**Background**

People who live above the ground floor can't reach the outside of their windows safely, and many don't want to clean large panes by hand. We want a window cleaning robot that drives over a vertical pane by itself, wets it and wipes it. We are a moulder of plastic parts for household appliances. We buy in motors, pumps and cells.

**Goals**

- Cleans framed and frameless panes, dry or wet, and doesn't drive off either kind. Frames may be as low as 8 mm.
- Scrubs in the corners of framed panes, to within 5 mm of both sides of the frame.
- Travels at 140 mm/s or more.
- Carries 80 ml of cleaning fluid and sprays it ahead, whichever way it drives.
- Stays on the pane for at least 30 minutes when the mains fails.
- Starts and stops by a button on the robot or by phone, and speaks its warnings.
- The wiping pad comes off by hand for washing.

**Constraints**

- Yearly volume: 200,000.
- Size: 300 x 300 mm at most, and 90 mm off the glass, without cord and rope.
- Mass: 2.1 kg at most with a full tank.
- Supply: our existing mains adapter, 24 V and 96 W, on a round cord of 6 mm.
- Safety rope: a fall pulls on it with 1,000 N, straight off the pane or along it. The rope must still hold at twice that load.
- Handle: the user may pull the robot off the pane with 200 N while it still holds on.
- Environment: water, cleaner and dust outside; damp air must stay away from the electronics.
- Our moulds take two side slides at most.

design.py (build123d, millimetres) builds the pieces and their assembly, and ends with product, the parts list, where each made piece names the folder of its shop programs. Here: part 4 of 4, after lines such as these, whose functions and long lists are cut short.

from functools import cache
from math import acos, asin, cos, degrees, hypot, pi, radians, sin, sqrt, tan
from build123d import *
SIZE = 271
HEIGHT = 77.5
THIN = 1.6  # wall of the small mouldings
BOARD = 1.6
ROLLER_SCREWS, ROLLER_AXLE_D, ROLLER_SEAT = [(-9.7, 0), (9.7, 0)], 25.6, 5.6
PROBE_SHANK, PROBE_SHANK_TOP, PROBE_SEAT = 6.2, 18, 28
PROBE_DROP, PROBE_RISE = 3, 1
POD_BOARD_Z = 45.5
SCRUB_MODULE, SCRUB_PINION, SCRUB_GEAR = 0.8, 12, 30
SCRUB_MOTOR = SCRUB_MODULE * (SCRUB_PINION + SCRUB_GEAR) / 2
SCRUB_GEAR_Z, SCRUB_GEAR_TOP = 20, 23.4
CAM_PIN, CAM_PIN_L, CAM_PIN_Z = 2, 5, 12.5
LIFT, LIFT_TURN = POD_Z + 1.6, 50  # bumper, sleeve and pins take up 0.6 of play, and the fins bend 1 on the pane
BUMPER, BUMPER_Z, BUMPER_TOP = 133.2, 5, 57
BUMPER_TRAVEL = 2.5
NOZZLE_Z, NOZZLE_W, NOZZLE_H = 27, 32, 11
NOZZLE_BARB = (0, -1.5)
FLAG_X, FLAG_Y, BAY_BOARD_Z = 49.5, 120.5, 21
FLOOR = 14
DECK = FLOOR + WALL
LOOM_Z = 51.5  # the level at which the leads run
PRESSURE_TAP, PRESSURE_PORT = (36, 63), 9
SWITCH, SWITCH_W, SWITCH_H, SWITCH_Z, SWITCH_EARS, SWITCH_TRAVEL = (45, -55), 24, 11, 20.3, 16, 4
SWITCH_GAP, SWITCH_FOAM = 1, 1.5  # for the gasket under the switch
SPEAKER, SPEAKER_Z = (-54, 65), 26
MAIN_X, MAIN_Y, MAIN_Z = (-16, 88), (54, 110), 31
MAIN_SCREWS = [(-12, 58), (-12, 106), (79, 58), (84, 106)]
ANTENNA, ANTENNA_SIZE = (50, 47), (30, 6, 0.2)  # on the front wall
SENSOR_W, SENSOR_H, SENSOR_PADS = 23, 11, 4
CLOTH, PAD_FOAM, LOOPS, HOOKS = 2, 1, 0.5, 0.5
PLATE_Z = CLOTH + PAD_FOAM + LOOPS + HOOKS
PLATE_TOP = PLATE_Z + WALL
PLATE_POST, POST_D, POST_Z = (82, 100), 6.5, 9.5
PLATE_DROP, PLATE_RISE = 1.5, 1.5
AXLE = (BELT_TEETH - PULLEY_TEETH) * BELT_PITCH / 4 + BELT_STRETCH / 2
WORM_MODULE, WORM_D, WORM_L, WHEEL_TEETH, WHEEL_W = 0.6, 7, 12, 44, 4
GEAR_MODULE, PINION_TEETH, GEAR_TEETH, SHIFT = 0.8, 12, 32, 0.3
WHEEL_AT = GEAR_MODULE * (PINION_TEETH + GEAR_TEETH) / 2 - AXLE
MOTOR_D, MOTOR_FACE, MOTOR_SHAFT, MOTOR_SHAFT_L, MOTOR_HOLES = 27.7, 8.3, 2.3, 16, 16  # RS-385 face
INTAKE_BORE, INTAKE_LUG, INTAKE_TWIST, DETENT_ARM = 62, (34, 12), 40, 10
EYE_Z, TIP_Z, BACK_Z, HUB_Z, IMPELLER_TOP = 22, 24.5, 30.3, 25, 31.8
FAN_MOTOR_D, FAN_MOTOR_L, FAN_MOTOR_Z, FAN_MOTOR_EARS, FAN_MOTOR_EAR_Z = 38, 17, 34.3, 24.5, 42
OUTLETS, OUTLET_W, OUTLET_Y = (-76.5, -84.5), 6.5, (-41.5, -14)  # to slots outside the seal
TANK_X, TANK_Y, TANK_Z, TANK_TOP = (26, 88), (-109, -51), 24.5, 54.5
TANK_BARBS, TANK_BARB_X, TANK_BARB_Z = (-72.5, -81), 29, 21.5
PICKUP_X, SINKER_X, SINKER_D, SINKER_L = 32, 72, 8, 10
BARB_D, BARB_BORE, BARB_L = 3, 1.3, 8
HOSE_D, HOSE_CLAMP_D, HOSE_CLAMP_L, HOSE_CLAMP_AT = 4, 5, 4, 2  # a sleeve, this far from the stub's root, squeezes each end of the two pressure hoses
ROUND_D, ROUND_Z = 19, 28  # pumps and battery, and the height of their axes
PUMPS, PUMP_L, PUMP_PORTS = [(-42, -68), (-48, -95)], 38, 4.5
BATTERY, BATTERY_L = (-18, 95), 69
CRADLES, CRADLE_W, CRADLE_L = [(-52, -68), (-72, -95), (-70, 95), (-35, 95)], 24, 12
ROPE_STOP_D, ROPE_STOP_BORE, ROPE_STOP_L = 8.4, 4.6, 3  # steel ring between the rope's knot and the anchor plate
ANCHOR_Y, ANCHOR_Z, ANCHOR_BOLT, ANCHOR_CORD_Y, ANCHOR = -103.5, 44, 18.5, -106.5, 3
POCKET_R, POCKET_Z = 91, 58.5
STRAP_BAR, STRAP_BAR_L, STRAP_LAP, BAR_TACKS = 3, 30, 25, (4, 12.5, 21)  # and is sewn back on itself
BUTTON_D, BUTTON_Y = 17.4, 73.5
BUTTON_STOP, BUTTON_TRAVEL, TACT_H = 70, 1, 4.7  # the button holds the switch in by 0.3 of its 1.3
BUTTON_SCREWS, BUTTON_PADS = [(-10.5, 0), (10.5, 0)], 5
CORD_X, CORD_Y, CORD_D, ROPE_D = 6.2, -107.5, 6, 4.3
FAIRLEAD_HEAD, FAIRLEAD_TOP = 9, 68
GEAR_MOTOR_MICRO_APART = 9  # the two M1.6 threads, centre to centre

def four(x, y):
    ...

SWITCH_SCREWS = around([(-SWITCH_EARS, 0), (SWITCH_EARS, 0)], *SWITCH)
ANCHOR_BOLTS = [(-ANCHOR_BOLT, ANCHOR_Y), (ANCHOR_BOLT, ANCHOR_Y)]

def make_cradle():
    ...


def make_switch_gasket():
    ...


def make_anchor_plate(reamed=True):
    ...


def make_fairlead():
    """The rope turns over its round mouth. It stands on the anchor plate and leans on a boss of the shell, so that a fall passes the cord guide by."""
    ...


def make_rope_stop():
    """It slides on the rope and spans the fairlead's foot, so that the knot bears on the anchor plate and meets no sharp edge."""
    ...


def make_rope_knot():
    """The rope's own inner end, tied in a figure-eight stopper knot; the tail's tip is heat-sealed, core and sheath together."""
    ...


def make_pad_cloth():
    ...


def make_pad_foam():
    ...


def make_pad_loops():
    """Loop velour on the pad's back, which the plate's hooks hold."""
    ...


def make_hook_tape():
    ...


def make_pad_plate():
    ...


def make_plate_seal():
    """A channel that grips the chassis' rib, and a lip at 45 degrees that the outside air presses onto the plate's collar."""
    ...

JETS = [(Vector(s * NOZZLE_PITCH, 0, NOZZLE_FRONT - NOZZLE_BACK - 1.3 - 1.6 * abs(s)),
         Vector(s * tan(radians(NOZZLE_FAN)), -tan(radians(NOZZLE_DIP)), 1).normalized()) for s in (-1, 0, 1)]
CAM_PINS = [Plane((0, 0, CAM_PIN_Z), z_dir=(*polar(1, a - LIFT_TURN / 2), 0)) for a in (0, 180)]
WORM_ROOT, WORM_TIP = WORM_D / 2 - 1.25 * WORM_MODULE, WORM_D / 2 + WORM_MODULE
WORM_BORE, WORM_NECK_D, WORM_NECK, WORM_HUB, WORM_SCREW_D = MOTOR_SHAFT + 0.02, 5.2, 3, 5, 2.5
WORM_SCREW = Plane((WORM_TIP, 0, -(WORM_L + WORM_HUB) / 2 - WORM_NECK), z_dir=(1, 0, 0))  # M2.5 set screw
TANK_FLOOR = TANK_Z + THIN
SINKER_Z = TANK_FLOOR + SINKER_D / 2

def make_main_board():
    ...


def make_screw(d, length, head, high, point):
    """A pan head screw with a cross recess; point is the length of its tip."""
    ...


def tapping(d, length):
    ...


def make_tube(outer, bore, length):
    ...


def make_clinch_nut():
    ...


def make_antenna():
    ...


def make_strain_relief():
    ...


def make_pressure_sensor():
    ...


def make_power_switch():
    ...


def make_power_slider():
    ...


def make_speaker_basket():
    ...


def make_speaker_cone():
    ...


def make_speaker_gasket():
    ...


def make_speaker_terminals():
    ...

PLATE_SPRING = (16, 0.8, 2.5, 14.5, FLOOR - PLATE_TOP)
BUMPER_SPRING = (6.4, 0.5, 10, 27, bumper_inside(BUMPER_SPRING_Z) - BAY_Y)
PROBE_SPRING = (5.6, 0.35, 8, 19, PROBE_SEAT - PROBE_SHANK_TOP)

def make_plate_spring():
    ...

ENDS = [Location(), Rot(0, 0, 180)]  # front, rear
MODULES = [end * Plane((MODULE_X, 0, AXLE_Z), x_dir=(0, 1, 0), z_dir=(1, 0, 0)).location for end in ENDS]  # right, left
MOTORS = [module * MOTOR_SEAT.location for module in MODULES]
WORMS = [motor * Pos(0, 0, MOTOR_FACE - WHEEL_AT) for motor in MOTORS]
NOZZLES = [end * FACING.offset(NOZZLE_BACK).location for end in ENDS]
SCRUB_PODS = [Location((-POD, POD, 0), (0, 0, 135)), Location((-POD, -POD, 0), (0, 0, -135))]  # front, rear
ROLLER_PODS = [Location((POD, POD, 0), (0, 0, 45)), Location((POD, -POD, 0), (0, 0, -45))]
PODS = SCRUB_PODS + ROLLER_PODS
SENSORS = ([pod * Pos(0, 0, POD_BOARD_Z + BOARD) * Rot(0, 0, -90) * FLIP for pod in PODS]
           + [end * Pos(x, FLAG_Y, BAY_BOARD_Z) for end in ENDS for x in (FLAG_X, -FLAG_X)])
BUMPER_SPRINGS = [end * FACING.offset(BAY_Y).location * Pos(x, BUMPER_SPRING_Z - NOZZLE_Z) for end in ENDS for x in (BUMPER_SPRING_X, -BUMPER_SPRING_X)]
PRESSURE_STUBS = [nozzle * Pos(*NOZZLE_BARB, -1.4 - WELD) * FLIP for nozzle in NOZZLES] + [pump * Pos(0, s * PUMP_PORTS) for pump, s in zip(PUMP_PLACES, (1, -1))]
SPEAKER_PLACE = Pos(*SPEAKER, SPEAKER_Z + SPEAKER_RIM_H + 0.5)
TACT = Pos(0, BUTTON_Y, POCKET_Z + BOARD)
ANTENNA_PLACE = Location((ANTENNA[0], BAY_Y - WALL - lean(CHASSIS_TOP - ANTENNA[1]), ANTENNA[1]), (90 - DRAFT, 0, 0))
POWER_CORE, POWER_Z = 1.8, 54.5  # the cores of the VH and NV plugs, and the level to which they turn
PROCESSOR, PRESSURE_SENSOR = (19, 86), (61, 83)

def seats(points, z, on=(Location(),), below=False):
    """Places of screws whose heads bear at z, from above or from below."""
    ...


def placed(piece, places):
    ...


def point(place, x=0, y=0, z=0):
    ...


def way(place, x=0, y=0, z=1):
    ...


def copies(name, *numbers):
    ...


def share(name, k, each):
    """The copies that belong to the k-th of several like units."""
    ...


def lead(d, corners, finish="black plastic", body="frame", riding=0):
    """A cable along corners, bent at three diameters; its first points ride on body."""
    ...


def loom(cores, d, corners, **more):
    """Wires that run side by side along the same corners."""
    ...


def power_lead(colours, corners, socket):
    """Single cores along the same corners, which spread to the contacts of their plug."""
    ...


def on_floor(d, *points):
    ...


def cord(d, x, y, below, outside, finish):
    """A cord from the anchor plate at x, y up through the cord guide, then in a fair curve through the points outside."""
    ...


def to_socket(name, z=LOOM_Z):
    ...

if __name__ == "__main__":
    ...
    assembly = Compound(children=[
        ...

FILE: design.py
        *placed(make_cradle(), [Location((*at, ROUND_Z), (0, 90, 0)) for at in CRADLES]),  # Cradle
        SPEAKER_PLACE * make_speaker_basket(),  # Speaker basket-1
        SPEAKER_PLACE * make_speaker_cone(),  # Speaker cone-1
        SPEAKER_PLACE * make_speaker_gasket(),  # Speaker gasket-1
        SPEAKER_PLACE * make_speaker_terminals(),  # Speaker terminals-1
        Pos(*SWITCH, SWITCH_Z - SWITCH_GAP) * make_switch_gasket(),  # Switch gasket-1
        Pos(*SWITCH, SWITCH_Z) * make_power_switch(),  # Power switch-1
        Pos(*SWITCH, SWITCH_Z) * Pos(SWITCH_TRAVEL / 2, 0) * make_power_slider(),  # Power slider-1
        *placed(tapping(2.2, 6.5), seats(SWITCH_SCREWS, SWITCH_Z + THIN)),  # Switch screw
        Pos(0, 0, MAIN_Z) * make_main_board(),  # Main board-1
        Pos(*PRESSURE_SENSOR, MAIN_Z + BOARD) * make_pressure_sensor(),  # Pressure sensor-1
        *placed(tapping(2.9, 9.5), seats(MAIN_SCREWS, MAIN_Z + BOARD)),  # Main board screw
        ANTENNA_PLACE * make_antenna(),  # Antenna-1
        Pos(0, ANCHOR_Y, ANCHOR_Z) * make_anchor_plate(),  # Anchor plate-1

        *placed(make_clinch_nut(), seats(ANCHOR_BOLTS, ANCHOR_Z + ANCHOR)),  # Anchor nut
        *placed(make_screw(4, 8, 8, 3.1, 0.5), seats(ANCHOR_BOLTS, ANCHOR_Z - 2.5, below=True)),  # Anchor screw
        Pos(-CORD_X, ANCHOR_CORD_Y, ANCHOR_Z + ANCHOR) * make_strain_relief(),  # Strain relief-1
        Pos(CORD_X, CORD_Y, ANCHOR_Z) * make_fairlead(),  # Fairlead-1
        Pos(CORD_X, CORD_Y, ANCHOR_Z - ROPE_STOP_L) * make_rope_stop(),  # Rope stop-1
        Pos(CORD_X, CORD_Y, ANCHOR_Z - ROPE_STOP_L) * make_rope_knot(),  # Rope knot-1
        # pad
        make_plate_seal(),  # Plate seal-1
        make_pad_plate(),  # Pad plate-1
        *placed(make_plate_spring(), seats(four(*PLATE_POST), PLATE_TOP)),  # Plate spring
        *placed(make_tube(9, 3.2, 0.8), seats(four(*PLATE_POST), POST_Z - 0.8)),  # Plate washer
        *placed(tapping(2.9, 6.5), seats(four(*PLATE_POST), POST_Z - 0.8, below=True)),  # Plate screw
        Pos(0, 0, PLATE_Z - HOOKS) * make_hook_tape(),  # Hook tape-1
        Pos(0, 0, CLOTH + PAD_FOAM) * make_pad_loops(),  # Pad loops-1
        Pos(0, 0, CLOTH) * make_pad_foam(),  # Pad foam-1
        make_pad_cloth(),  # Pad cloth-1
    ])

    # ------------------------------------------------------------ pieces

    WHITE, SILVER, GREY, DARK, BLUE = "#f4f5f7 plastic", "#cfd0d3 paint", "#a2a3a6 plastic", "#3a3b3e plastic", "#2f6fd0 plastic"
    MADE = {
        "Chassis": ("PC-ABS", WHITE), "Top shell": ("ABS", WHITE), "Trim ring": ("ABS", "#b4b5b8 paint"), "Round cover": ("ABS", SILVER),
        "Upper mount": ("PA6-GF30", GREY), "Lower mount": ("PC-ABS", GREY), "Strap": ("leather", "#a6a7a9 leather"), "Strap webbing": ("fabric", "#8e8f92 fabric"),
        "Button": ("ABS", "chrome"), "Button board": ("FR4", "green"), "Fill plug": ("silicone", "#8d8e91 rubber"), "Cord guide": ("PC", "#77787b plastic"),
        "Screw cap": ("silicone", "#8d8e91 rubber"), "Bumper": ("ABS", "#e9eaec plastic"), "Bumper spring": ("stainless steel 304", "stainless steel"),
        "Nozzle block": ("acetal (POM)", "#dcdde0 plastic"), "Nozzle cap": ("acetal (POM)", WHITE), "Pod housing": ("ABS", "#dcdde0 plastic"),
        "Pod skirt": ("ABS", "#dcdde0 plastic"), "Roller stem": ("ABS", "#c8c9cc plastic"), "Corner roller": ("acetal (POM)", "#c8c9cc plastic"),
        "Probe tip": ("acetal (POM)", "black plastic"), "Probe stem": ("stainless steel 304", "stainless steel"), "Probe spring": ("stainless steel 304", "stainless steel"),
        "Sensor board": ("FR4", "green"), "Scrubber pinion": ("PA6", WHITE), "Scrubber sleeve": ("acetal (POM)", WHITE), "Scrubber cam": ("PA6", DARK),
        "Scrubber ring": ("TPE", BLUE), "Drag ring": ("felt", "grey felt"), "Track frame": ("PA6-GF30", "#dcdde0 plastic"), "Track cover": ("ABS", WHITE),
        "Gear cover": ("PA6-GF30", DARK), "Belt": ("rubber EPDM", "#4a4b4e rubber"), "Drive pulley": ("acetal (POM)", GREY), "Idler pulley": ("acetal (POM)", GREY),
        "Drive axle": ("stainless steel 303", "stainless steel"), "Output gear": ("sintered steel", "blackened steel"), "Worm wheel": ("acetal (POM)", WHITE),
        "Track pinion": ("sintered steel", "blackened steel"),
        "Worm": ("brass C360", "brass"), "Intake cover": ("ABS", WHITE), "Fan gasket": ("foam", "black foam"), "Fan shroud": ("PC-ABS", DARK),
        "Impeller": ("PC", "black plastic"), "Impeller cover": ("PC", "black plastic"), "Fan carrier": ("PC-ABS", DARK), "Exhaust duct": ("ABS", DARK),
        "Duct lining": ("foam", "black foam"), "Tank": ("PP", "#dfe8ee plastic"), "Tank floor": ("PP", "#dfe8ee plastic"), "Cradle": ("rubber EPDM", "black rubber"),
        "Main board": ("FR4", "green"), "Anchor plate": ("structural steel S355", "zinc steel"), "Switch gasket": ("foam", "black foam"), "Plate seal": ("silicone", "#8d8e91 rubber"),
        "Pad plate": ("ABS", "#9a9b9e plastic"), "Plate spring": ("stainless steel 304", "stainless steel"), "Hook tape": ("fabric", "#8e8f92 fabric"),
        "Pad loops": ("fabric", "#8e8f92 fabric"), "Pad foam": ("foam", "#8e8f92 foam"), "Pad cloth": ("fabric", "#b4b4b6 fabric"), "Pulley flange": ("acetal (POM)", GREY),
        "Filler gasket": ("foam", "black foam"), "Button gasket": ("foam", "black foam"), "Fairlead": ("stainless steel 303", "stainless steel"),
        "Rope stop": ("stainless steel 304", "stainless steel")}
    pieces = {name: {"folder": name.lower().replace(" ", "_"), "material": material, "finish": finish} for name, (material, finish) in MADE.items()}
    pieces["Worm"]["threads"] = [{"male": False, "d": WORM_SCREW_D, "pitch": 0.45, "from": point(WORM_SCREW.location), "to": point(WORM_SCREW.location, z=WORM_BORE / 2 - WORM_TIP)}]
    pieces["Scrubber pod cap"] = {"folder": "pod_cap", "material": "ABS", "finish": BLUE}
    pieces["Roller pod cap"] = {"folder": "pod_cap", "material": "ABS", "finish": "#e9eaec plastic"}
    for size, names in {"2.2x6.5": ["Switch", "Button board", "Ball guide", "Sensor"], "2.2x8": ["Lid", "Nozzle", "Fan motor", "Roller"], "2.2x9.5": ["Mount"],
                        "2.9x6.5": ["Plate", "Bumper stop"], "2.9x9.5": ["Housing", "Track cover", "Gear cover", "Lug", "Tank", "Main board"], "2.9x13": ["Pod"], "2.9x19": ["Fan"]}.items():
        pieces.update({f"{name} screw": {"bought": f"TAPPING {size}", "finish": "stainless steel"} for name in names})

    def bought(name, material, finish, grams, **more):
        return {"bought": name, "material": material, "finish": finish, "grams": grams, **more}

    def tapped(d, pitch, apart, depth):
        return [{"male": False, "d": d, "pitch": pitch, "from": [x, 0, 0], "to": [x, 0, -depth]} for x in (-apart / 2, apart / 2)]

    TRACK_MOTOR = "brushed DC motor RS-385, 24 V, 8700 rpm at 10 mNm, 16 mm shaft, Hall encoder"
    FAN_MOTOR = "brushless fan motor 24 V 70 W, 25000 rpm, ball bearings, built-in driver that draws 3 A at most"
    N20 = "micro metal gear motor N20, 12 V, 50 to 1, 500 rpm at 12 mNm"
    VOICE = "small loudspeaker 28 x 5, 8 ohm, 0.5 W"
    TACTILE = "sealed long-travel tactile switch 6 x 6 x 5, surface mount, 1.3 mm, 3.5 N"
    SLIDE = "sealed slide switch 24 V 5 A with detent"
    pieces.update({
        # these four come with a patch of thread locker
        "Scrubber motor screw": {"bought": "ISO7045 M1.6x3", "finish": "stainless steel"}, "Track motor screw": {"bought": "ISO7045 M2.5x5"},
        "Anchor screw": {"bought": "ISO7045 M4x8"}, "Worm screw": {"bought": "ISO4026 M2.5x3"},
        "Anchor nut": {"bought": "CLINCH M4"}, "Impeller nut": {"bought": "ISO10511 M3", "finish": "stainless steel"},
        "Idler pin": {"bought": "ISO2338 5x30", "finish": "stainless steel"}, "Wheel pin": bought("hardened dowel pin ISO8734 3 x 22", "bearing steel 100Cr6", "steel", 1.2),
        "Cam pin": bought("grooved pin DIN 1473 2 x 5, stainless", "stainless steel", "stainless steel", 0.12),
        "Vent valve": bought("silicone duckbill valve for a 3 mm hole, opens at 0.5 kPa", "silicone", "#8d8e91 rubber", 0.06),
        "Sinker": bought("sinker for 2 x 4 hose, 8 x 10, stainless, with a strainer of 0.1 mm mesh", "stainless steel", "stainless steel", 3),
        "Hose clamp": bought("push-on clamp sleeve for 2 x 4 hose, 4 x 5 x 4, stainless", "stainless steel", "stainless steel", 0.22),
        "Jet": bought("swirl mist insert, 0.3 mm, cone of 60 degrees, 30 ml/min at 2 bar, for a 3.6 mm seat", "acetal (POM)", "#dcdde0 plastic", 0.05),
        "Strap bar": bought("hardened dowel pin ISO8734 3 x 30, stainless", "stainless steel 420", "stainless steel", 1.65),
        "Worm bearing inner": {"bought": "BEARING 684"}, "Worm bearing outer": {"bought": "BEARING 684"}, "Worm clip": {"bought": "DIN6799 3.2"},
        "Belt cord": bought("polyester tension cord 0.5 mm, dipped black for rubber", "polyester thread", "#4a4b4e fabric", 2.1, flexible=True),
        "Antenna": bought("self-adhesive foil antenna 2.4 GHz, 30 x 6, with coaxial lead and U.FL plug", "polyester film", "black plastic", 0.3),
        "Plate washer": bought("large washer ISO7093 M3, 9 x 0.8, stainless", "stainless steel", "stainless steel", 0.35),
        "Bush": bought("sintered bronze bush 4 x 8 x 4", "sintered bronze SINT-A50, oil-soaked", "bronze", 1),
        "Pinion bush": bought("sintered bronze bush 3 x 5 x 4", "sintered bronze SINT-A50, oil-soaked", "bronze", 0.3),
        "Track motor": bought(TRACK_MOTOR, "steel", "zinc steel", 80, threads=tapped(2.5, 0.45, MOTOR_HOLES, 3.5)),
        "Track motor shaft": bought(TRACK_MOTOR, "steel", "steel", 0.6),
        "Fan motor": bought(FAN_MOTOR, "steel", "zinc steel", 85),
        "Fan motor shaft": bought(FAN_MOTOR, "steel", "steel", 2, threads=[{"male": True, "d": 3, "pitch": 0.5, "from": [0, 0, HUB_Z - FAN_MOTOR_Z + 0.3], "to": [0, 0, HUB_Z - FAN_MOTOR_Z - 5]}]),
        "Scrubber motor": bought(N20, "steel", "zinc steel", 8.5, threads=tapped(1.6, 0.35, GEAR_MOTOR_MICRO_APART, 1.5)),
        "Scrubber motor shaft": bought(N20, "steel", "steel", 1.5),
        "Tact switch": bought(TACTILE, "PA6", "black plastic", 0.25), "Tact plunger": bought(TACTILE, "acetal (POM)", "grey plastic", 0.03),
        "Power switch": bought(SLIDE, "PA6", "black plastic", 2.5), "Power slider": bought(SLIDE, "PA6", "#c8c9cc plastic", 0.3),
        "Optical switch": bought("slotted optical switch, 4 mm gap, 3.3 V", "PC", "black plastic", 0.3),
        "Pressure sensor": bought("vacuum sensor XGZP6859D, 0 to -10 kPa, 3.3 V, I2C, 3 mm port", "PPS", "black plastic", 0.35),
        "Ball guide": bought("plastic ball transfer unit, 12 mm acetal ball, one lug", "acetal (POM)", WHITE, 3.5),
        "Pump": bought("micro diaphragm water pump 12 V 2.4 W, 90 ml/min at 2 bar, with check valves, 3 mm ports", "PP", "#c8c9cc plastic", 24),
        "Battery": bought("lithium-ion pack, one 18650 cell, 3.6 V 3500 mAh 10 A, with protection and thermistor", "steel", "#2f6fd0 plastic", 55),
        "Speaker basket": bought(VOICE, "zinc steel", "zinc steel", 5.2), "Speaker cone": bought(VOICE, "paper or polyester film", "black", 0.16, flexible=True),
        "Speaker gasket": bought(VOICE, "grey board", "grey", 0.08), "Speaker terminals": bought(VOICE, "epoxy board with solder pads", "green", 0.03),
        "Strain relief": bought("strain relief bushing, hole 11.1 x 10, round cord 6", "PA6", "black plastic", 1),
        "Rope knot": bought("safety rope, braided polyester 4.3 mm, breaking load 4 kN or more: its end, in a figure-eight stopper knot", "polyester rope", "#c4c5c8 fabric", 1.5),
        "Bar tack": bought("bonded polyester thread, Tex 90", "polyester thread", "#8e8f92 fabric", 0.015, flexible=True),
        "Stitching": bought("polyester sewing thread, Tex 135", "polyester thread", "#55565a fabric", 0.05, flexible=True)})

    # ------------------------------------------------------------ bodies, joints and what holds them

    UP, DOWN = [0, 0, 1], [0, 0, -1]
    SIDES, END_NAMES = ["right", "left"], ["front", "rear"]
    bodies = {"frame": [], "fan": ["Fan motor shaft-1", "Impeller-1", "Impeller cover-1", "Impeller nut-1"],
              "pad plate": ["Pad plate-1", "Hook tape-1"], "pad": ["Pad loops-1", "Pad foam-1", "Pad cloth-1"],
              "button": ["Button-1"], "plunger": ["Tact plunger-1"], "slider": ["Power slider-1"]}
    joints, stops, couples, springs, drives = [], [], [], [], []
    joins = [["Strap-1", "Strap webbing-1", "sew"], ["Stitching-1", "Strap-1", "sew"], ["Stitching-2", "Strap-1", "sew"],
             ["Tact switch-1", "Button board-1", "solder"], ["Pressure sensor-1", "Main board-1", "solder"],
             ["Fill plug-1", "Round cover-1", "press"], ["Screw cap-1", "Chassis-1", "press"],
             ["Filler gasket-1", "Round cover-1", "glue"], ["Button gasket-1", "Round cover-1", "glue"], ["Antenna-1", "Chassis-1", "glue"], ["Impeller-1", "Fan motor shaft-1", "press"],
             ["Impeller cover-1", "Impeller-1", "weld"], ["Duct lining-1", "Exhaust duct-1", "glue"], ["Fan gasket-1", "Chassis-1", "glue"],
             ["Switch gasket-1", "Chassis-1", "glue"], ["Intake cover-1", "Chassis-1", "snap"], ["Vent valve-1", "Tank-1", "snap"],
             ["Tank-1", "Tank floor-1", "weld"], ["Speaker basket-1", "Chassis-1", "glue"], ["Plate seal-1", "Chassis-1", "press"],
             ["Strain relief-1", "Anchor plate-1", "snap"], ["Fairlead-1", "Anchor plate-1", "press"],
             ["Hook tape-1", "Pad plate-1", "glue"], ["Pad cloth-1", "Pad foam-1", "sew"], ["Pad loops-1", "Pad foam-1", "sew"]]
    joins += [[tack, "Strap webbing-1", "sew"] for tack in share("Bar tack", 1, 2 * len(BAR_TACKS))]
    joins += [[nut, "Anchor plate-1", "press"] for nut in copies("Anchor nut", 1, 2)]
    joins += [[f"Optical switch-{k}", f"Sensor board-{k}", "solder"] for k in range(1, 9)]
    for k, held in enumerate(["Pump-1", "Pump-2", "Battery-1", "Battery-1"], 1):
        joins += [[f"Cradle-{k}", "Chassis-1", "press"], [held, f"Cradle-{k}", "press"]]

    def joint(name, kind, on, at, axis, moves=None, **more):
        joints.append({"name": name, "type": kind, "on": on, "moves": moves or name, "at": at, "axis": axis, **more})

    def stop(name, at, *between):
        stops.append({"joint": name, "at": at, "between": list(between)})

    def seated(copy, place, length, first, second):
        springs.append({"copy": copy, "from": [first, point(place)], "to": [second, point(place, z=length)]})

    joint("fan", "hinge", "frame", [0, 0, FAN_MOTOR_Z], DOWN)
    drives.append({"joint": "fan", "by": ["Fan motor-1", "Fan motor shaft-1"], "rated": 0.022, "peak": 0.05, "speed": 25000 * 6})
    joint("pad float", "slide", "frame", [0, 0, PLATE_TOP], DOWN, "pad plate", range=[-PLATE_RISE, PLATE_DROP], lifted=True)
    stop("pad float", -PLATE_RISE, "Pad plate-1", "Chassis-1")
    stop("pad float", PLATE_DROP, "Pad plate-1", "Plate washer-1")
    joint("pad", "slide", "pad plate", [0, 0, CLOTH], DOWN, range=[0, 20], loose=True)  # the plate's hooks hold its loops, and it is peeled off
    for k, y in enumerate(TANK_BARBS, 1):
        bodies[f"sinker {k}"] = [f"Sinker-{k}"]
        joint(f"sinker {k}", "ball", "frame", [SINKER_X, y, SINKER_Z], [1, 0, 0], slack=True)
    for k, place in enumerate(seats(four(*PLATE_POST), PLATE_TOP), 1):
        seated(f"Plate spring-{k}", place, PLATE_SPRING[-1], "pad plate", "frame")
    joint("button", "slide", "frame", [0, BUTTON_Y, BUTTON_STOP], DOWN, range=[0, BUTTON_TRAVEL], holds_by="hand")  # the switch's dome lifts it again
    stop("button", 0, "Button-1", "Upper mount-1")
    stop("button", BUTTON_TRAVEL, "Button-1", "Tact switch-1")
    joint("plunger", "slide", "frame", point(TACT), DOWN, range=[0, BUTTON_TRAVEL])
    followers = [{"joint": "plunger", "between": ["Tact plunger-1", "Button-1"], "toward": -1}]
    joint("power", "slide", "frame", [*SWITCH, SWITCH_Z], [-1, 0, 0], "slider", range=[0, SWITCH_TRAVEL], holds_by=["Power slider-1", "Power switch-1"])
    stop("power", 0, "Power slider-1", "Power switch-1")
    stop("power", SWITCH_TRAVEL, "Power slider-1", "Power switch-1")

    # The plate's seal (135 x 217) draws the body on with 29 N a kPa, of which plate springs and probes take 14 N; the pad presses with 10 N and 6 N a kPa.
    for k, (side, module, motor) in enumerate(zip(SIDES, MODULES, MOTORS), 1):
        track, idler, wheel, rotor = f"{side} track", f"{side} idler", f"{side} worm wheel", f"{side} motor"
        bodies.update({track: [f"Drive axle-{k}", f"Output gear-{k}", f"Drive pulley-{k}", f"Pulley flange-{k}"], idler: [f"Idler pulley-{k}", f"Pulley flange-{k + 2}"],
                       wheel: [f"Track pinion-{k}", f"Worm wheel-{k}", *share("Pinion bush", k, 2)],
                       rotor: [f"{name}-{k}" for name in ("Track motor shaft", "Worm", "Worm screw", "Worm bearing inner", "Worm clip")]})
        for name, x in ((track, -AXLE), (idler, AXLE), (wheel, WHEEL_AT)):
            joint(name, "hinge", "frame", point(module, x), way(module))
        joint(rotor, "hinge", "frame", point(motor), way(motor))
        couples += [{"follows": idler, "drive": track, "between": [f"Idler pulley-{k}", f"Drive pulley-{k}"], "belt": f"Belt-{k}"},
                    {"follows": wheel, "drive": track, "ratio": -GEAR_TEETH / PINION_TEETH, "between": [f"Track pinion-{k}", f"Output gear-{k}"]},
                    {"follows": rotor, "drive": wheel, "ratio": -WHEEL_TEETH, "between": [f"Worm-{k}", f"Worm wheel-{k}"]}]
        # 10 mNm through 117 to 1 at 43 %, and 24 mNm at the bridge's limit of 1.2 A; 74 rpm run the belt at 160 mm/s.
        # Climbing takes 0.32 N m at 3 kPa and 0.43 at 8. There is no brake of its own: the worm locks itself and the bridge shorts the motor
        drives.append({"joint": track, "by": [f"Track motor-{k}", f"Track motor shaft-{k}"], "rated": 0.5, "peak": 1.2, "speed": 74 * 6, "brake": True})
        inner, outer = share("Bush", k, 2)
        joins += [[inner, f"Gear cover-{k}", "press"], [outer, f"Track cover-{k}", "press"], [f"Belt-{k}", f"Belt cord-{k}", "overmould"],
                  [f"Worm wheel-{k}", f"Track pinion-{k}", "overmould"], *[[bush, f"Track pinion-{k}", "press"] for bush in share("Pinion bush", k, 2)],
                  [f"Pulley flange-{k}", f"Drive pulley-{k}", "weld"], [f"Pulley flange-{k + 2}", f"Idler pulley-{k}", "weld"]]

    for k, (end, place, pod) in enumerate(zip(END_NAMES, ENDS, SCRUB_PODS), 1):
        bumper, spin, lift, rotor, roller = f"{end} bumper", f"{end} scrubber", f"{end} lift", f"{end} scrubber motor", f"{end} roller"
        bodies[bumper] = [f"{name}-{k}" for name in ("Bumper", "Nozzle block", "Nozzle cap", "Hose clamp", "Scrubber pod cap", "Roller pod cap", "Pod skirt", "Roller stem", "Scrubber motor", "Drag ring")]
        bodies[bumper] += share("Jet", k, 3) + share("Nozzle screw", k, 2) + share("Roller screw", k, 2) + share("Scrubber motor screw", k, 2)
        bodies.update({spin: [f"Scrubber sleeve-{k}", *share("Cam pin", k, 2)], lift: [f"Scrubber cam-{k}", f"Scrubber ring-{k}"],
                       rotor: [f"Scrubber motor shaft-{k}", f"Scrubber pinion-{k}"], roller: [f"Corner roller-{k}"]})
        joint(bumper, "slide", "frame", point(place, 0, BUMPER, NOZZLE_Z), way(place, 0, -1, 0), range=[0, BUMPER_TRAVEL])
        stop(bumper, 0, f"Bumper-{k}", f"Bumper stop screw-{2 * k}")
        stop(bumper, BUMPER_TRAVEL, f"Bumper-{k}", "Top shell-1")
        for copy, seat in zip(share("Bumper spring", k, 2), BUMPER_SPRINGS[2 * k - 2:]):
            seated(copy, seat, BUMPER_SPRING[-1], "frame", bumper)
        joint(spin, "hinge", bumper, point(pod, z=SCRUB_GEAR_Z), UP)
        joint(rotor, "hinge", bumper, point(pod, -SCRUB_MOTOR, 0, SCRUB_GEAR_Z), UP)
        # the felt holds the cam back, so that the sleeve screws it down one way round and up the other
        joint(lift, "screw", spin, point(pod, z=CAM_PIN_Z), DOWN, pitch=LIFT * 360 / LIFT_TURN, range=[0, LIFT_TURN], holds_by=[f"Drag ring-{k}", f"Scrubber cam-{k}"])
        for at in (0, LIFT_TURN):
            stop(lift, at, f"Scrubber cam-{k}", f"Cam pin-{2 * k}")
        joint(roller, "hinge", bumper, point(ROLLER_PODS[k - 1], z=ROLLER_SEAT), UP)
        couples.append({"follows": rotor, "drive": spin, "ratio": -SCRUB_GEAR / SCRUB_PINION, "between": [f"Scrubber pinion-{k}", f"Scrubber sleeve-{k}"]})
        drives.append({"joint": spin, "by": [f"Scrubber motor-{k}", f"Scrubber motor shaft-{k}"], "rated": 0.027, "peak": 0.09, "speed": 200 * 6})
        joins += [[f"Nozzle cap-{k}", f"Nozzle block-{k}", "weld"], [f"Scrubber pod cap-{k}", f"Pod housing-{k}", "press"],
                  [f"Roller pod cap-{k}", f"Pod housing-{k + 2}", "press"], *[[jet, f"Nozzle block-{k}", "press"] for jet in share("Jet", k, 3)],
                  [f"Drag ring-{k}", f"Pod skirt-{k}", "glue"], [f"Scrubber ring-{k}", f"Scrubber cam-{k}", "snap"],
                  *[[pin, f"Scrubber sleeve-{k}", "press"] for pin in share("Cam pin", k, 2)]]

    for k, pod in enumerate(PODS, 1):
        bumper, probe = f"{END_NAMES[(k - 1) % 2]} bumper", f"probe {k}"
        bodies[bumper] += [f"Pod housing-{k}", f"Sensor board-{k}", f"Optical switch-{k}", f"Probe spring-{k}", *share("Sensor screw", k, 2), *share("Pod screw", k, 2)]
        bodies[probe] = [f"Probe tip-{k}", f"Probe stem-{k}"]
        joint(probe, "slide", bumper, point(pod, z=PROBE_SEAT), DOWN, range=[-PROBE_RISE, PROBE_DROP], lifted=True)
        stop(probe, -PROBE_RISE, f"Probe tip-{k}", f"Pod housing-{k}")
        stop(probe, PROBE_DROP, f"Probe stem-{k}", f"Pod housing-{k}")
        seated(f"Probe spring-{k}", pod * Pos(0, 0, PROBE_SHANK_TOP), PROBE_SPRING[-1], probe, bumper)
        joins.append([f"Probe stem-{k}", f"Probe tip-{k}", "press"])

    # ------------------------------------------------------------ order of assembly

    def put(what, side=None, travel=45, **more):
        step = {"put": what if isinstance(what, list) else [what], **more}
        return step if side is None else {**step, "from": side, "travel": travel}

    def group(name, *steps):
        return {"group": name, "steps": list(steps)}

    def sensor(k):
        return group(f"sensor {k}", put(f"Sensor board-{k}"), put(f"Optical switch-{k}", way(SENSORS[k - 1]), 10))

    def track_module(k):
        module, (inner, outer) = MODULES[k - 1], share("Bush", k, 2)
        out, inward, behind, ahead = way(module), way(module, z=-1), way(module, 1, 0, 0), way(module, -1, 0, 0)
        return group(f"track {k}", put(f"Track frame-{k}"), put(f"Idler pin-{k}", out), put(f"Wheel pin-{k}", inward),
                     group(f"belt {k}", put(f"Belt cord-{k}"), put(f"Belt-{k}", in_place="poured"), put(f"Drive pulley-{k}", out), put(f"Idler pulley-{k}", out),
                           put(f"Pulley flange-{k}", inward, 15), put(f"Pulley flange-{k + 2}", inward, 15)), put(f"@belt {k}", out),
                     group(f"axle {k}", put(f"Drive axle-{k}"), put(f"Output gear-{k}", out)), put(f"@axle {k}", inward, 60),
                     group(f"track cover {k}", put(f"Track cover-{k}"), put(outer, inward, 15)), put(f"@track cover {k}", out),
                     put(share("Track cover screw", k, 2), inward, 60),
                     group(f"worm {k}", put(f"Worm-{k}"), put([f"Worm bearing inner-{k}", f"Worm bearing outer-{k}"], ahead, 10), put(f"Worm clip-{k}", way(WORMS[k - 1], -1, 0, 0), 8)),
                     group(f"motor {k}", put([f"Track motor-{k}", f"Track motor shaft-{k}"]), put(f"@worm {k}", ahead, 25), put(f"Worm screw-{k}", way(MOTORS[k - 1], 1, 0, 0), 6)),
                     put(f"@motor {k}", behind, 60),
                     put(share("Track motor screw", k, 2), ahead, 12),
                     group(f"wheel {k}", put(f"Track pinion-{k}"), put(f"Worm wheel-{k}", inward, 15),
                           put(f"Pinion bush-{2 * k - 1}", inward, 10), put(f"Pinion bush-{2 * k}", out, 10)), put(f"@wheel {k}", inward),
                     group(f"gear cover {k}", put(f"Gear cover-{k}"), put(inner, out, 30)), put(f"@gear cover {k}", inward),
                     put(share("Gear cover screw", k, 3), inward, 15))

    def corner_pod(k):
        if k > 2:
            cap = f"Roller pod cap-{k - 2}"
            foot = [group(f"roller {k}", put(f"Roller stem-{k - 2}"), put(f"Corner roller-{k - 2}", UP, 25)), put(f"@roller {k}", DOWN, 30),
                    put(share("Roller screw", k - 2, 2), UP, 40)]
        else:
            cap = f"Scrubber pod cap-{k}"
            pins = [put(pin, way(PODS[k - 1], *seat.z_dir), 8) for pin, seat in zip(share("Cam pin", k, 2), CAM_PINS)]
            foot = [put([f"Scrubber motor-{k}", f"Scrubber motor shaft-{k}"], UP), put(share("Scrubber motor screw", k, 2), DOWN, 20), put(f"Scrubber pinion-{k}", DOWN, 25),
                    group(f"spindle {k}", put(f"Scrubber sleeve-{k}"), put(f"Scrubber cam-{k}", DOWN, 15), *pins), put(f"@spindle {k}", DOWN, 30),
                    group(f"skirt {k}", put(f"Pod skirt-{k}"), put(f"Drag ring-{k}", DOWN, 20)), put(f"@skirt {k}", DOWN, 30), put(f"Scrubber ring-{k}", DOWN, 15)]
        return group(f"pod {k}", put(f"Pod housing-{k}"), *foot,
                     put(f"Probe stem-{k}", UP, 55), put(f"Probe spring-{k}", DOWN, 30), put(f"Probe tip-{k}", DOWN, 20),
                     sensor(k), put(f"@sensor {k}", UP, 20), put(share("Sensor screw", k, 2), UP, 20), put(cap, UP, 10))

    def bumper_unit(k):
        back = way(ENDS[k - 1], 0, -1, 0)
        jets = [put(jet, way(NOZZLES[k - 1], *out), 8) for jet, (_, out) in zip(share("Jet", k, 3), JETS)]
        return group(f"bumper {k}", put(f"Bumper-{k}"), put(share("Bumper spring", k, 2), back, 15),
                     group(f"nozzle {k}", put(f"Nozzle block-{k}"), *jets, put(f"Nozzle cap-{k}", back, 10)), put(f"@nozzle {k}", back, 20), put(share("Nozzle screw", k, 2), back, 15),
                     put(f"Hose clamp-{k}", back, 10),
                     *[step for n in (k, k + 2) for step in (corner_pod(n), put(f"@pod {n}", DOWN, 60), put(share("Pod screw", n, 2), DOWN, 35))])

    order = [
        put("Chassis-1"),
        put("Intake cover-1", DOWN, 15, turn={"at": [0, 0, FLOOR], "axis": UP, "angle": INTAKE_TWIST}),
        put("Switch gasket-1", UP), put(["Power switch-1", "Power slider-1"], UP), put(copies("Switch screw", 1, 2), UP),
        put(copies("Ball guide", 1, 2, 3, 4), UP), put(copies("Ball guide screw", 1, 2, 3, 4), UP),
        *[step for k in (5, 6, 7, 8) for step in (sensor(k), put(f"@sensor {k}", UP), put(share("Sensor screw", k, 2), UP))],
        put("Fan gasket-1", UP), put("Fan shroud-1", UP),
        group("fan", put("Fan carrier-1"), put(["Fan motor-1", "Fan motor shaft-1"], UP, 25), put(copies("Fan motor screw", 1, 2, 3), UP, 20),
              group("impeller", put("Impeller-1"), put("Impeller cover-1", DOWN, 10)), put("@impeller", DOWN, 15), put("Impeller nut-1", DOWN, 10)),
        put("@fan", UP), group("duct", put("Exhaust duct-1"), put("Duct lining-1", DOWN, 15)), put("@duct", UP), put(copies("Fan screw", 1, 2, 3, 4), UP),
        track_module(1), put("@track 1", UP, 60), track_module(2), put("@track 2", UP, 60), put(share("Lug screw", 1, 8), UP, 50),
        group("tank", put("Tank floor-1"), put(copies("Sinker", 1, 2), UP, 15), put("Tank-1", UP, 15), put("Vent valve-1", UP, 15)), put("@tank", UP), put(copies("Tank screw", 1, 2), UP, 50),
        *[step for k in (1, 2) for step in (group(f"pump {k}", put(f"Pump-{k}"), put(f"Cradle-{k}", [-1, 0, 0])), put(f"@pump {k}", UP))],
        group("battery", put("Battery-1"), put("Cradle-3", [-1, 0, 0]), put("Cradle-4", [1, 0, 0])), put("@battery", UP),
        put([f"Speaker {part}-1" for part in ("basket", "cone", "gasket", "terminals")], UP),
        put("Antenna-1", way(ANTENNA_PLACE), 10),
        group("main board", put("Main board-1"), put("Pressure sensor-1", UP, 15)), put("@main board", UP), put(copies("Main board screw", 1, 2, 3, 4), UP),
        *[step for k in (1, 2) for step in (bumper_unit(k), put(f"@bumper {k}", way(ENDS[k - 1], 0, 1, 0), 140), put(share("Bumper stop screw", k, 2), UP, 15))],
        put(copies("Hose clamp", 3, 4), [1, 0, 0], 10),
        # Cord and rope are threaded into the lid by their raw inner ends and made fast to the anchor plate, which comes on and off with the lid.
        # The rope's knot is tied behind its stop, and drawn tight against the plate with a proof pull of 1000 N
        group("lid", put("Top shell-1"), put("Trim ring-1", UP, 15),
              group("handle", put("Round cover-1"), put("Filler gasket-1", DOWN, 15), put("Button gasket-1", UP, 20),
                    group("button board", put("Button board-1"), put(["Tact switch-1", "Tact plunger-1"], UP, 10)), put("@button board", UP, 20),
                    put(copies("Button board screw", 1, 2), UP, 20), put("Button-1", UP, 15),
                    group("strap", put("Strap webbing-1"), put("Strap-1", UP, 15), put(copies("Stitching", 1, 2), in_place="threaded"),
                          put(share("Bar tack", 1, 2 * len(BAR_TACKS)), in_place="threaded"), put(copies("Strap bar", 1, 2), [1, 0, 0], 35)), put("@strap", UP, 15),
                    put(["Upper mount-1", "Lower mount-1"], UP, 25), put(share("Mount screw", 1, 5), DOWN, 20)),
              put("@handle", UP, 25), put("Cord guide-1", UP, 15), put(share("Lid screw", 1, 8), DOWN, 20), put("Fairlead-1", UP, 30),
              group("anchor", put("Anchor plate-1"), put(copies("Anchor nut", 1, 2), UP, 10), put("Strain relief-1", UP, 15)), put("@anchor", DOWN, 20),
              put("Rope stop-1", DOWN, 20), put("Rope knot-1", in_place="tied")),
        put("@lid", UP, 40), put(share("Housing screw", 1, 9), DOWN, 60), put(copies("Anchor screw", 1, 2), DOWN), put("Screw cap-1", DOWN, 25), put("Fill plug-1", UP, 20),
        put("Plate seal-1", DOWN, 20), put(copies("Plate spring", 1, 2, 3, 4), DOWN, 20),
        group("plate", put("Pad plate-1"), put("Hook tape-1", DOWN, 10)), put("@plate", DOWN, 20),
        put(copies("Plate washer", 1, 2, 3, 4), DOWN, 15), put(copies("Plate screw", 1, 2, 3, 4), DOWN, 20),
        group("pad", put("Pad foam-1"), put("Pad loops-1", UP, 10), put("Pad cloth-1", DOWN, 10)), put("@pad", DOWN, 15)]

    # ------------------------------------------------------------ cables and hoses
    # Cord, 24 V, 4 A at most ("supply" lead): 5 A fuse, shunt, surge clamp. The processor reads its voltage and its current. It parts into two rails:
    # Holding rail, 3.4 A at most, through the blocking diode and the power switch ("switch" lead): the 5 V converter (0.35 A) and the fan ("fan" lead, two contacts a
    #   pole, speed by PWM). The fan's own driver draws 1 A at work and 3 A at most; it gives its peak torque only at low speed.
    # Drive rail, what is left of the 4 A: the two track bridges (0.55 A each at rated torque, limit 1.2 A; motor and Hall encoder share a six-core "track" lead) and the
    #   12 V converter (0.4 A). Ordinary work takes 2.9 A in all. Near 4 A the processor slows the tracks, and at 4 A a comparator cuts this rail, never the fan.
    # Cell, 3.6 V ("battery" lead, with thermistor; 10 A plug and fuse): its step-up converter always stands ready at 19.2 V, and takes over the holding rail alone when the
    #   cord fails. The fan coasts down to the 15 W that hold the robot still: 5.9 A from the cell at 3 V, 8 A at the converter's limit, for over 30 minutes.
    # 12 V, 0.7 A: two scrubber bridges ("scrubber" leads) and two pump switches ("pump" leads).
    # 5 V, 1.5 A: charger (1 A, full in about 4 hours, only while the cord is live), the 3.3 V regulator and the speech amplifier ("speaker" lead).
    # 3.3 V, 0.5 A: processor with radio (antenna lead), gyro, pressure sensor, eight optical switches ("probe" and "bumper" leads), button and lamp ("button" lead).
    # The button stops all drives but the fan; the power switch cuts both rails and the step-up converter.
    # The supply and button leads lie in loops, so that the lid can stand beside the robot while they are plugged.

    POD_LOOM, DECK_LOOM, SLACK_Z = POD_BOARD_Z + BOARD + 6, DECK + 2, 45
    BRAID, HOSE = "#a9aaad fabric", "#dfe8ee rubber"

    def from_pod(k, reach=50):
        return [point(PODS[k - 1], *p) for p in ((SENSOR_PADS, 0, POD_BOARD_Z + BOARD), (SENSOR_PADS, 0, POD_LOOM), (-reach, 0, POD_LOOM))]

    def from_scrubber(k):
        return [point(PODS[k - 1], x, 2.6, POD_LOOM - 0.3) for x in (-SCRUB_MOTOR - 0.5, -50)]

    def from_bay(k, x):
        start = point(SENSORS[k + 3], 0, -SENSOR_PADS, BOARD)
        return [start, (*start[:2], LOOM_Z), (x, start[1], LOOM_Z)]

    def through_wall(k, y):
        start = point(SENSORS[k + 3], 0, -SENSOR_PADS)
        return [start, (*start[:2], DECK_LOOM), (start[0], y, DECK_LOOM)]

    def from_motor(k):
        return [point(MOTORS[k - 1], -9.5, 0, z) for z in (-43, -52)]

    def from_pump(k):
        x, y = PUMPS[k - 1]
        return [(x - PUMP_L + 3, y, ROUND_Z + ROUND_D / 2), (x - PUMP_L + 3, y, LOOM_Z)]

    BARB_Z = NOZZLE_Z + NOZZLE_BARB[1]

    HOSE_ENDS = [point(stub, z=HOSE_CLAMP_AT - 1) for stub in PRESSURE_STUBS]
    (AX, AY), (BX, BY) = [(x + BARB_L, y) for x, y in PUMPS]
    cables = [
        # cord and rope run on for 6.7 m to the mains adapter and the carabiner, and end here beside the robot
        cord(CORD_D, -CORD_X, ANCHOR_CORD_Y, 6, [(-5, -114, 79), (3, -128, 83), (22, -134.5, 74), (66, -138.5, 50), (111, -139.5, 26), (156, -138, 8)]
             + on_floor(CORD_D, (185, -140), (212, -146), (231, -131), (218, -112), (190, -118), (160, -123), (137, -121)), BRAID),
        # the safety rope is braided polyester with a breaking load of 4 kN or more; under its stop it runs on, uncut, as the knot
        cord(ROPE_D, CORD_X, CORD_Y, ROPE_STOP_L, [(7, -113, 74), (13, -124.5, 74.5), (28, -133, 64.5), (66, -137.5, 43.5), (111, -139, 19.5), (150, -138, 4.5)]
             + on_floor(ROPE_D, (182, -145), (213, -151.5), (236.5, -131), (220, -106.5), (196, -110)), "#c4c5c8 fabric"),
        *power_lead(["black", "red"], [(-CORD_X, ANCHOR_CORD_Y, ANCHOR_Z - 6), (-CORD_X, ANCHOR_CORD_Y, 32), (-CORD_X, -89, 32), (-CORD_X, -89, SLACK_Z), (-66, -82, SLACK_Z),
                                       (-66, -60, SLACK_Z), (8, -60, SLACK_Z), (12, -52, 52), (42, -20, POWER_Z), (66, 30, POWER_Z)], "supply"),
        *power_lead(["red", "red"], [(52, SWITCH[1] - SWITCH_H / 2 + 0.9, SWITCH_Z + 2), (52, -67, SWITCH_Z + 2), (16, -67, SWITCH_Z + 2), (16, -67, 52.5), (30, -20, 52.5), (44, 35, POWER_Z)], "switch"),
        *power_lead(["black", "yellow", "red"], [(BATTERY[0] - 6, BATTERY[1], ROUND_Z + ROUND_D / 2), (BATTERY[0] - 6, BATTERY[1], POWER_Z)], "battery"),
        lead(2.6, [(0, 16.5, 52.5), (0, 27, 52.5), (58, 48, 50.6), *to_socket("fan", 50.6)]),
        lead(1.1, [(PROCESSOR[0] + 6, PROCESSOR[1] + 7, MAIN_Z + BOARD + 3.2), (PROCESSOR[0] + 6, PROCESSOR[1] + 7, SLACK_Z), (ANTENNA[0], 98, SLACK_Z),
                   point(ANTENNA_PLACE, z=8), point(ANTENNA_PLACE, z=ANTENNA_SIZE[2])], "grey plastic"),
        *loom(6, 1, [*from_motor(1), *to_socket("right track")]),
        *loom(6, 1, [*from_motor(2), (-60, -60, LOOM_Z), (-40, 20, LOOM_Z), *to_socket("left track")]),
        *loom(2, 1.1, [*from_pump(1), (-36, -30, LOOM_Z), (-28, 22, LOOM_Z), *to_socket("front pump")]),
        *loom(2, 1.1, [*from_pump(2), (-33, -34, LOOM_Z), (-25, 20, LOOM_Z), *to_socket("rear pump")]),
        *loom(2, 1, [(SPEAKER[0], SPEAKER[1] - 9, SPEAKER_Z - 2.9), (SPEAKER[0], SPEAKER[1] - 9, 19.5), (-47, SPEAKER[1], 20.3), (-37, SPEAKER[1], 21), (-28, 71, 21), (-21, 71, 21),
                     (-21, 71, SLACK_Z), *to_socket("speaker", SLACK_Z)]),
        *loom(4, 0.8, [(0, BUTTON_Y + BUTTON_PADS, POCKET_Z), (0, BUTTON_Y + BUTTON_PADS, 48), (-66, 86, SLACK_Z), (-66, 102, SLACK_Z), (-8, 101, SLACK_Z), *to_socket("button", SLACK_Z)]),
        *loom(3, 0.8, [*from_pod(1), *to_socket("probe 1")], body="front bumper", riding=2),
        *loom(3, 0.8, [*from_pod(2), (-56, -56, POD_LOOM), (-50, 15, POD_LOOM), (-14, 48, LOOM_Z), *to_socket("probe 2")], body="rear bumper", riding=2),
        *loom(3, 0.8, [*from_pod(3, 44), *to_socket("probe 3")], body="front bumper", riding=2),
        *loom(3, 0.8, [*from_pod(4, 38), (93, -49.5, POD_LOOM), (62, -49.5, LOOM_Z), (62, 68, LOOM_Z), *to_socket("probe 4")], body="rear bumper", riding=2),
        *loom(2, 0.9, [*from_scrubber(1), *to_socket("front scrubber")], body="front bumper", riding=1),
        *loom(2, 0.9, [*from_scrubber(2), (-60, -52, POD_LOOM), (-54, 17, POD_LOOM), (-17.5, 52, 50), *to_socket("rear scrubber", 50)], body="rear bumper", riding=1),
        *loom(3, 0.8, [*from_bay(1, 18), *to_socket("bumper 1")]),
        *loom(3, 0.8, [*from_bay(2, -14), *to_socket("bumper 2")]),
        *loom(3, 0.8, [*through_wall(3, -108), (-FLAG_X, -108, LOOM_Z), (-28, -60, LOOM_Z), (-22, 20, LOOM_Z), *to_socket("bumper 3")]),
        *loom(3, 0.8, [*through_wall(4, -108), (38, -64, DECK_LOOM), (21, -62, DECK_LOOM), (21, -62, LOOM_Z), *to_socket("bumper 4")]),
        # silicone hose 2 x 4. The two pickups swing to the tank's lowest corner with their sinkers, and are drawn at rest
        *[lead(HOSE_D, [(PICKUP_X, y, TANK_FLOOR + BARB_L), (PICKUP_X, y, TANK_TOP - 5), (PICKUP_X + 19, y, TANK_TOP - 5), (SINKER_X - 6, y, SINKER_Z),
                   (SINKER_X + SINKER_L, y, SINKER_Z)], HOSE) for y in TANK_BARBS],
        # tank to pumps, pumps to nozzles, suction chamber to pressure sensor
        lead(HOSE_D, [(TANK_BARB_X - BARB_L, TANK_BARBS[0], TANK_BARB_Z), (14, TANK_BARBS[0], TANK_BARB_Z), (-4, AY - PUMP_PORTS, ROUND_Z), (AX, AY - PUMP_PORTS, ROUND_Z)], HOSE),
        lead(HOSE_D, [(TANK_BARB_X - BARB_L, TANK_BARBS[1], TANK_BARB_Z), (16, TANK_BARBS[1], TANK_BARB_Z), (3, TANK_BARBS[1], 30.5), (-8, TANK_BARBS[1], 30.5),
                 (-33, BY, ROUND_Z + PUMP_PORTS), (BX, BY, ROUND_Z + PUMP_PORTS)], HOSE),
        lead(HOSE_D, [HOSE_ENDS[0], (0, 82, BARB_Z), (-35, 74, BARB_Z), (-35, 53, 52), (-25, -10, 52), (-20, AY + PUMP_PORTS, 52), (-20, AY + PUMP_PORTS, ROUND_Z),
                 HOSE_ENDS[2]], HOSE, "front bumper", 1),
        lead(HOSE_D, [HOSE_ENDS[1], (0, -84, BARB_Z), (-18, -84, BARB_Z), (-29, BY, ROUND_Z - PUMP_PORTS), HOSE_ENDS[3]], HOSE, "rear bumper", 1),
        lead(HOSE_D, [(*PRESSURE_TAP, DECK + BARB_L), (*PRESSURE_TAP, 53.6), (*PRESSURE_SENSOR, 53.6), (*PRESSURE_SENSOR, MAIN_Z + BOARD + PRESSURE_PORT)], HOSE)]

    LOWERED = 42  # brings the fins onto the pane and bends them; the rest of the lift takes up play

    def scrubbers(spin, lift):
        return {f"{end} {name}": value for end in END_NAMES for name, value in (("scrubber", spin), ("lift", lift))}

    product = {
        "name": "Window cleaning robot",
        "yearly": 200000,
        "pieces": pieces, "bodies": bodies, "joins": joins, "joints": joints, "stops": stops, "couples": couples, "followers": followers, "springs": springs,
        "drives": drives, "cables": cables, "order": order,
        "tools": [{"on": "Tank-1", "at": [sum(TANK_X) / 2, sum(TANK_Y) / 2, (TANK_Z + TANK_TOP) / 2], "payload_kg": 0.08}],
        "rolls": {"along": [0, 1, 0], "wheels": [["right track", "Drive pulley-1"], ["left track", "Drive pulley-2"]]},
        "show": [{"move": {"button": BUTTON_TRAVEL}, "seconds": 0.3},
                 {"move": {"button": 0, "fan": 720}, "seconds": 0.5},
                 {"move": {"roll": 200, "fan": 3600}, "seconds": 2},
                 {"move": {"front bumper": BUMPER_TRAVEL, **scrubbers(LOWERED, LOWERED), "fan": 4320}, "seconds": 0.5},
                 {"move": {"roll": 0, "front bumper": 0, **scrubbers(LOWERED + 720, LOWERED), "fan": 7200}, "seconds": 2.2},
                 {"move": {**scrubbers(720, 0), "fan": 7920}, "seconds": 0.5}],
        "spec": {"size": [SIZE, SIZE, HEIGHT], "volts": 24, "watts": 96,
                 "grams": 1800,
                 "loads": [{"on": "Anchor plate-1", "newtons": 1000, "way": UP, "at": [CORD_X, CORD_Y, ANCHOR_Z]},  # a fall into the rope
                           {"on": "Fairlead-1", "newtons": 1000, "way": [0, -0.95, 0.32], "at": [CORD_X, CORD_Y, FAIRLEAD_TOP - 1]},  # which leaves along the pane
                           *[{"on": name, "newtons": 100, "way": UP} for name in ("Upper mount-1", "Lower mount-1")],  # pulled off the pane with the fan on
                           *[{"on": f"Strap bar-{k}", "newtons": 300, "way": [0, -0.94 * end, 0.33]} for k, end in ((1, 1), (2, -1))]],  # the same pull, along the strap
                 "flows": [{"of": "air", "bar": 0.08, "in": [0, 0, FLOOR], "out": [OUTLETS[1], sum(OUTLET_Y) / 2, FLOOR + 1], "bore": 4}]},
    }
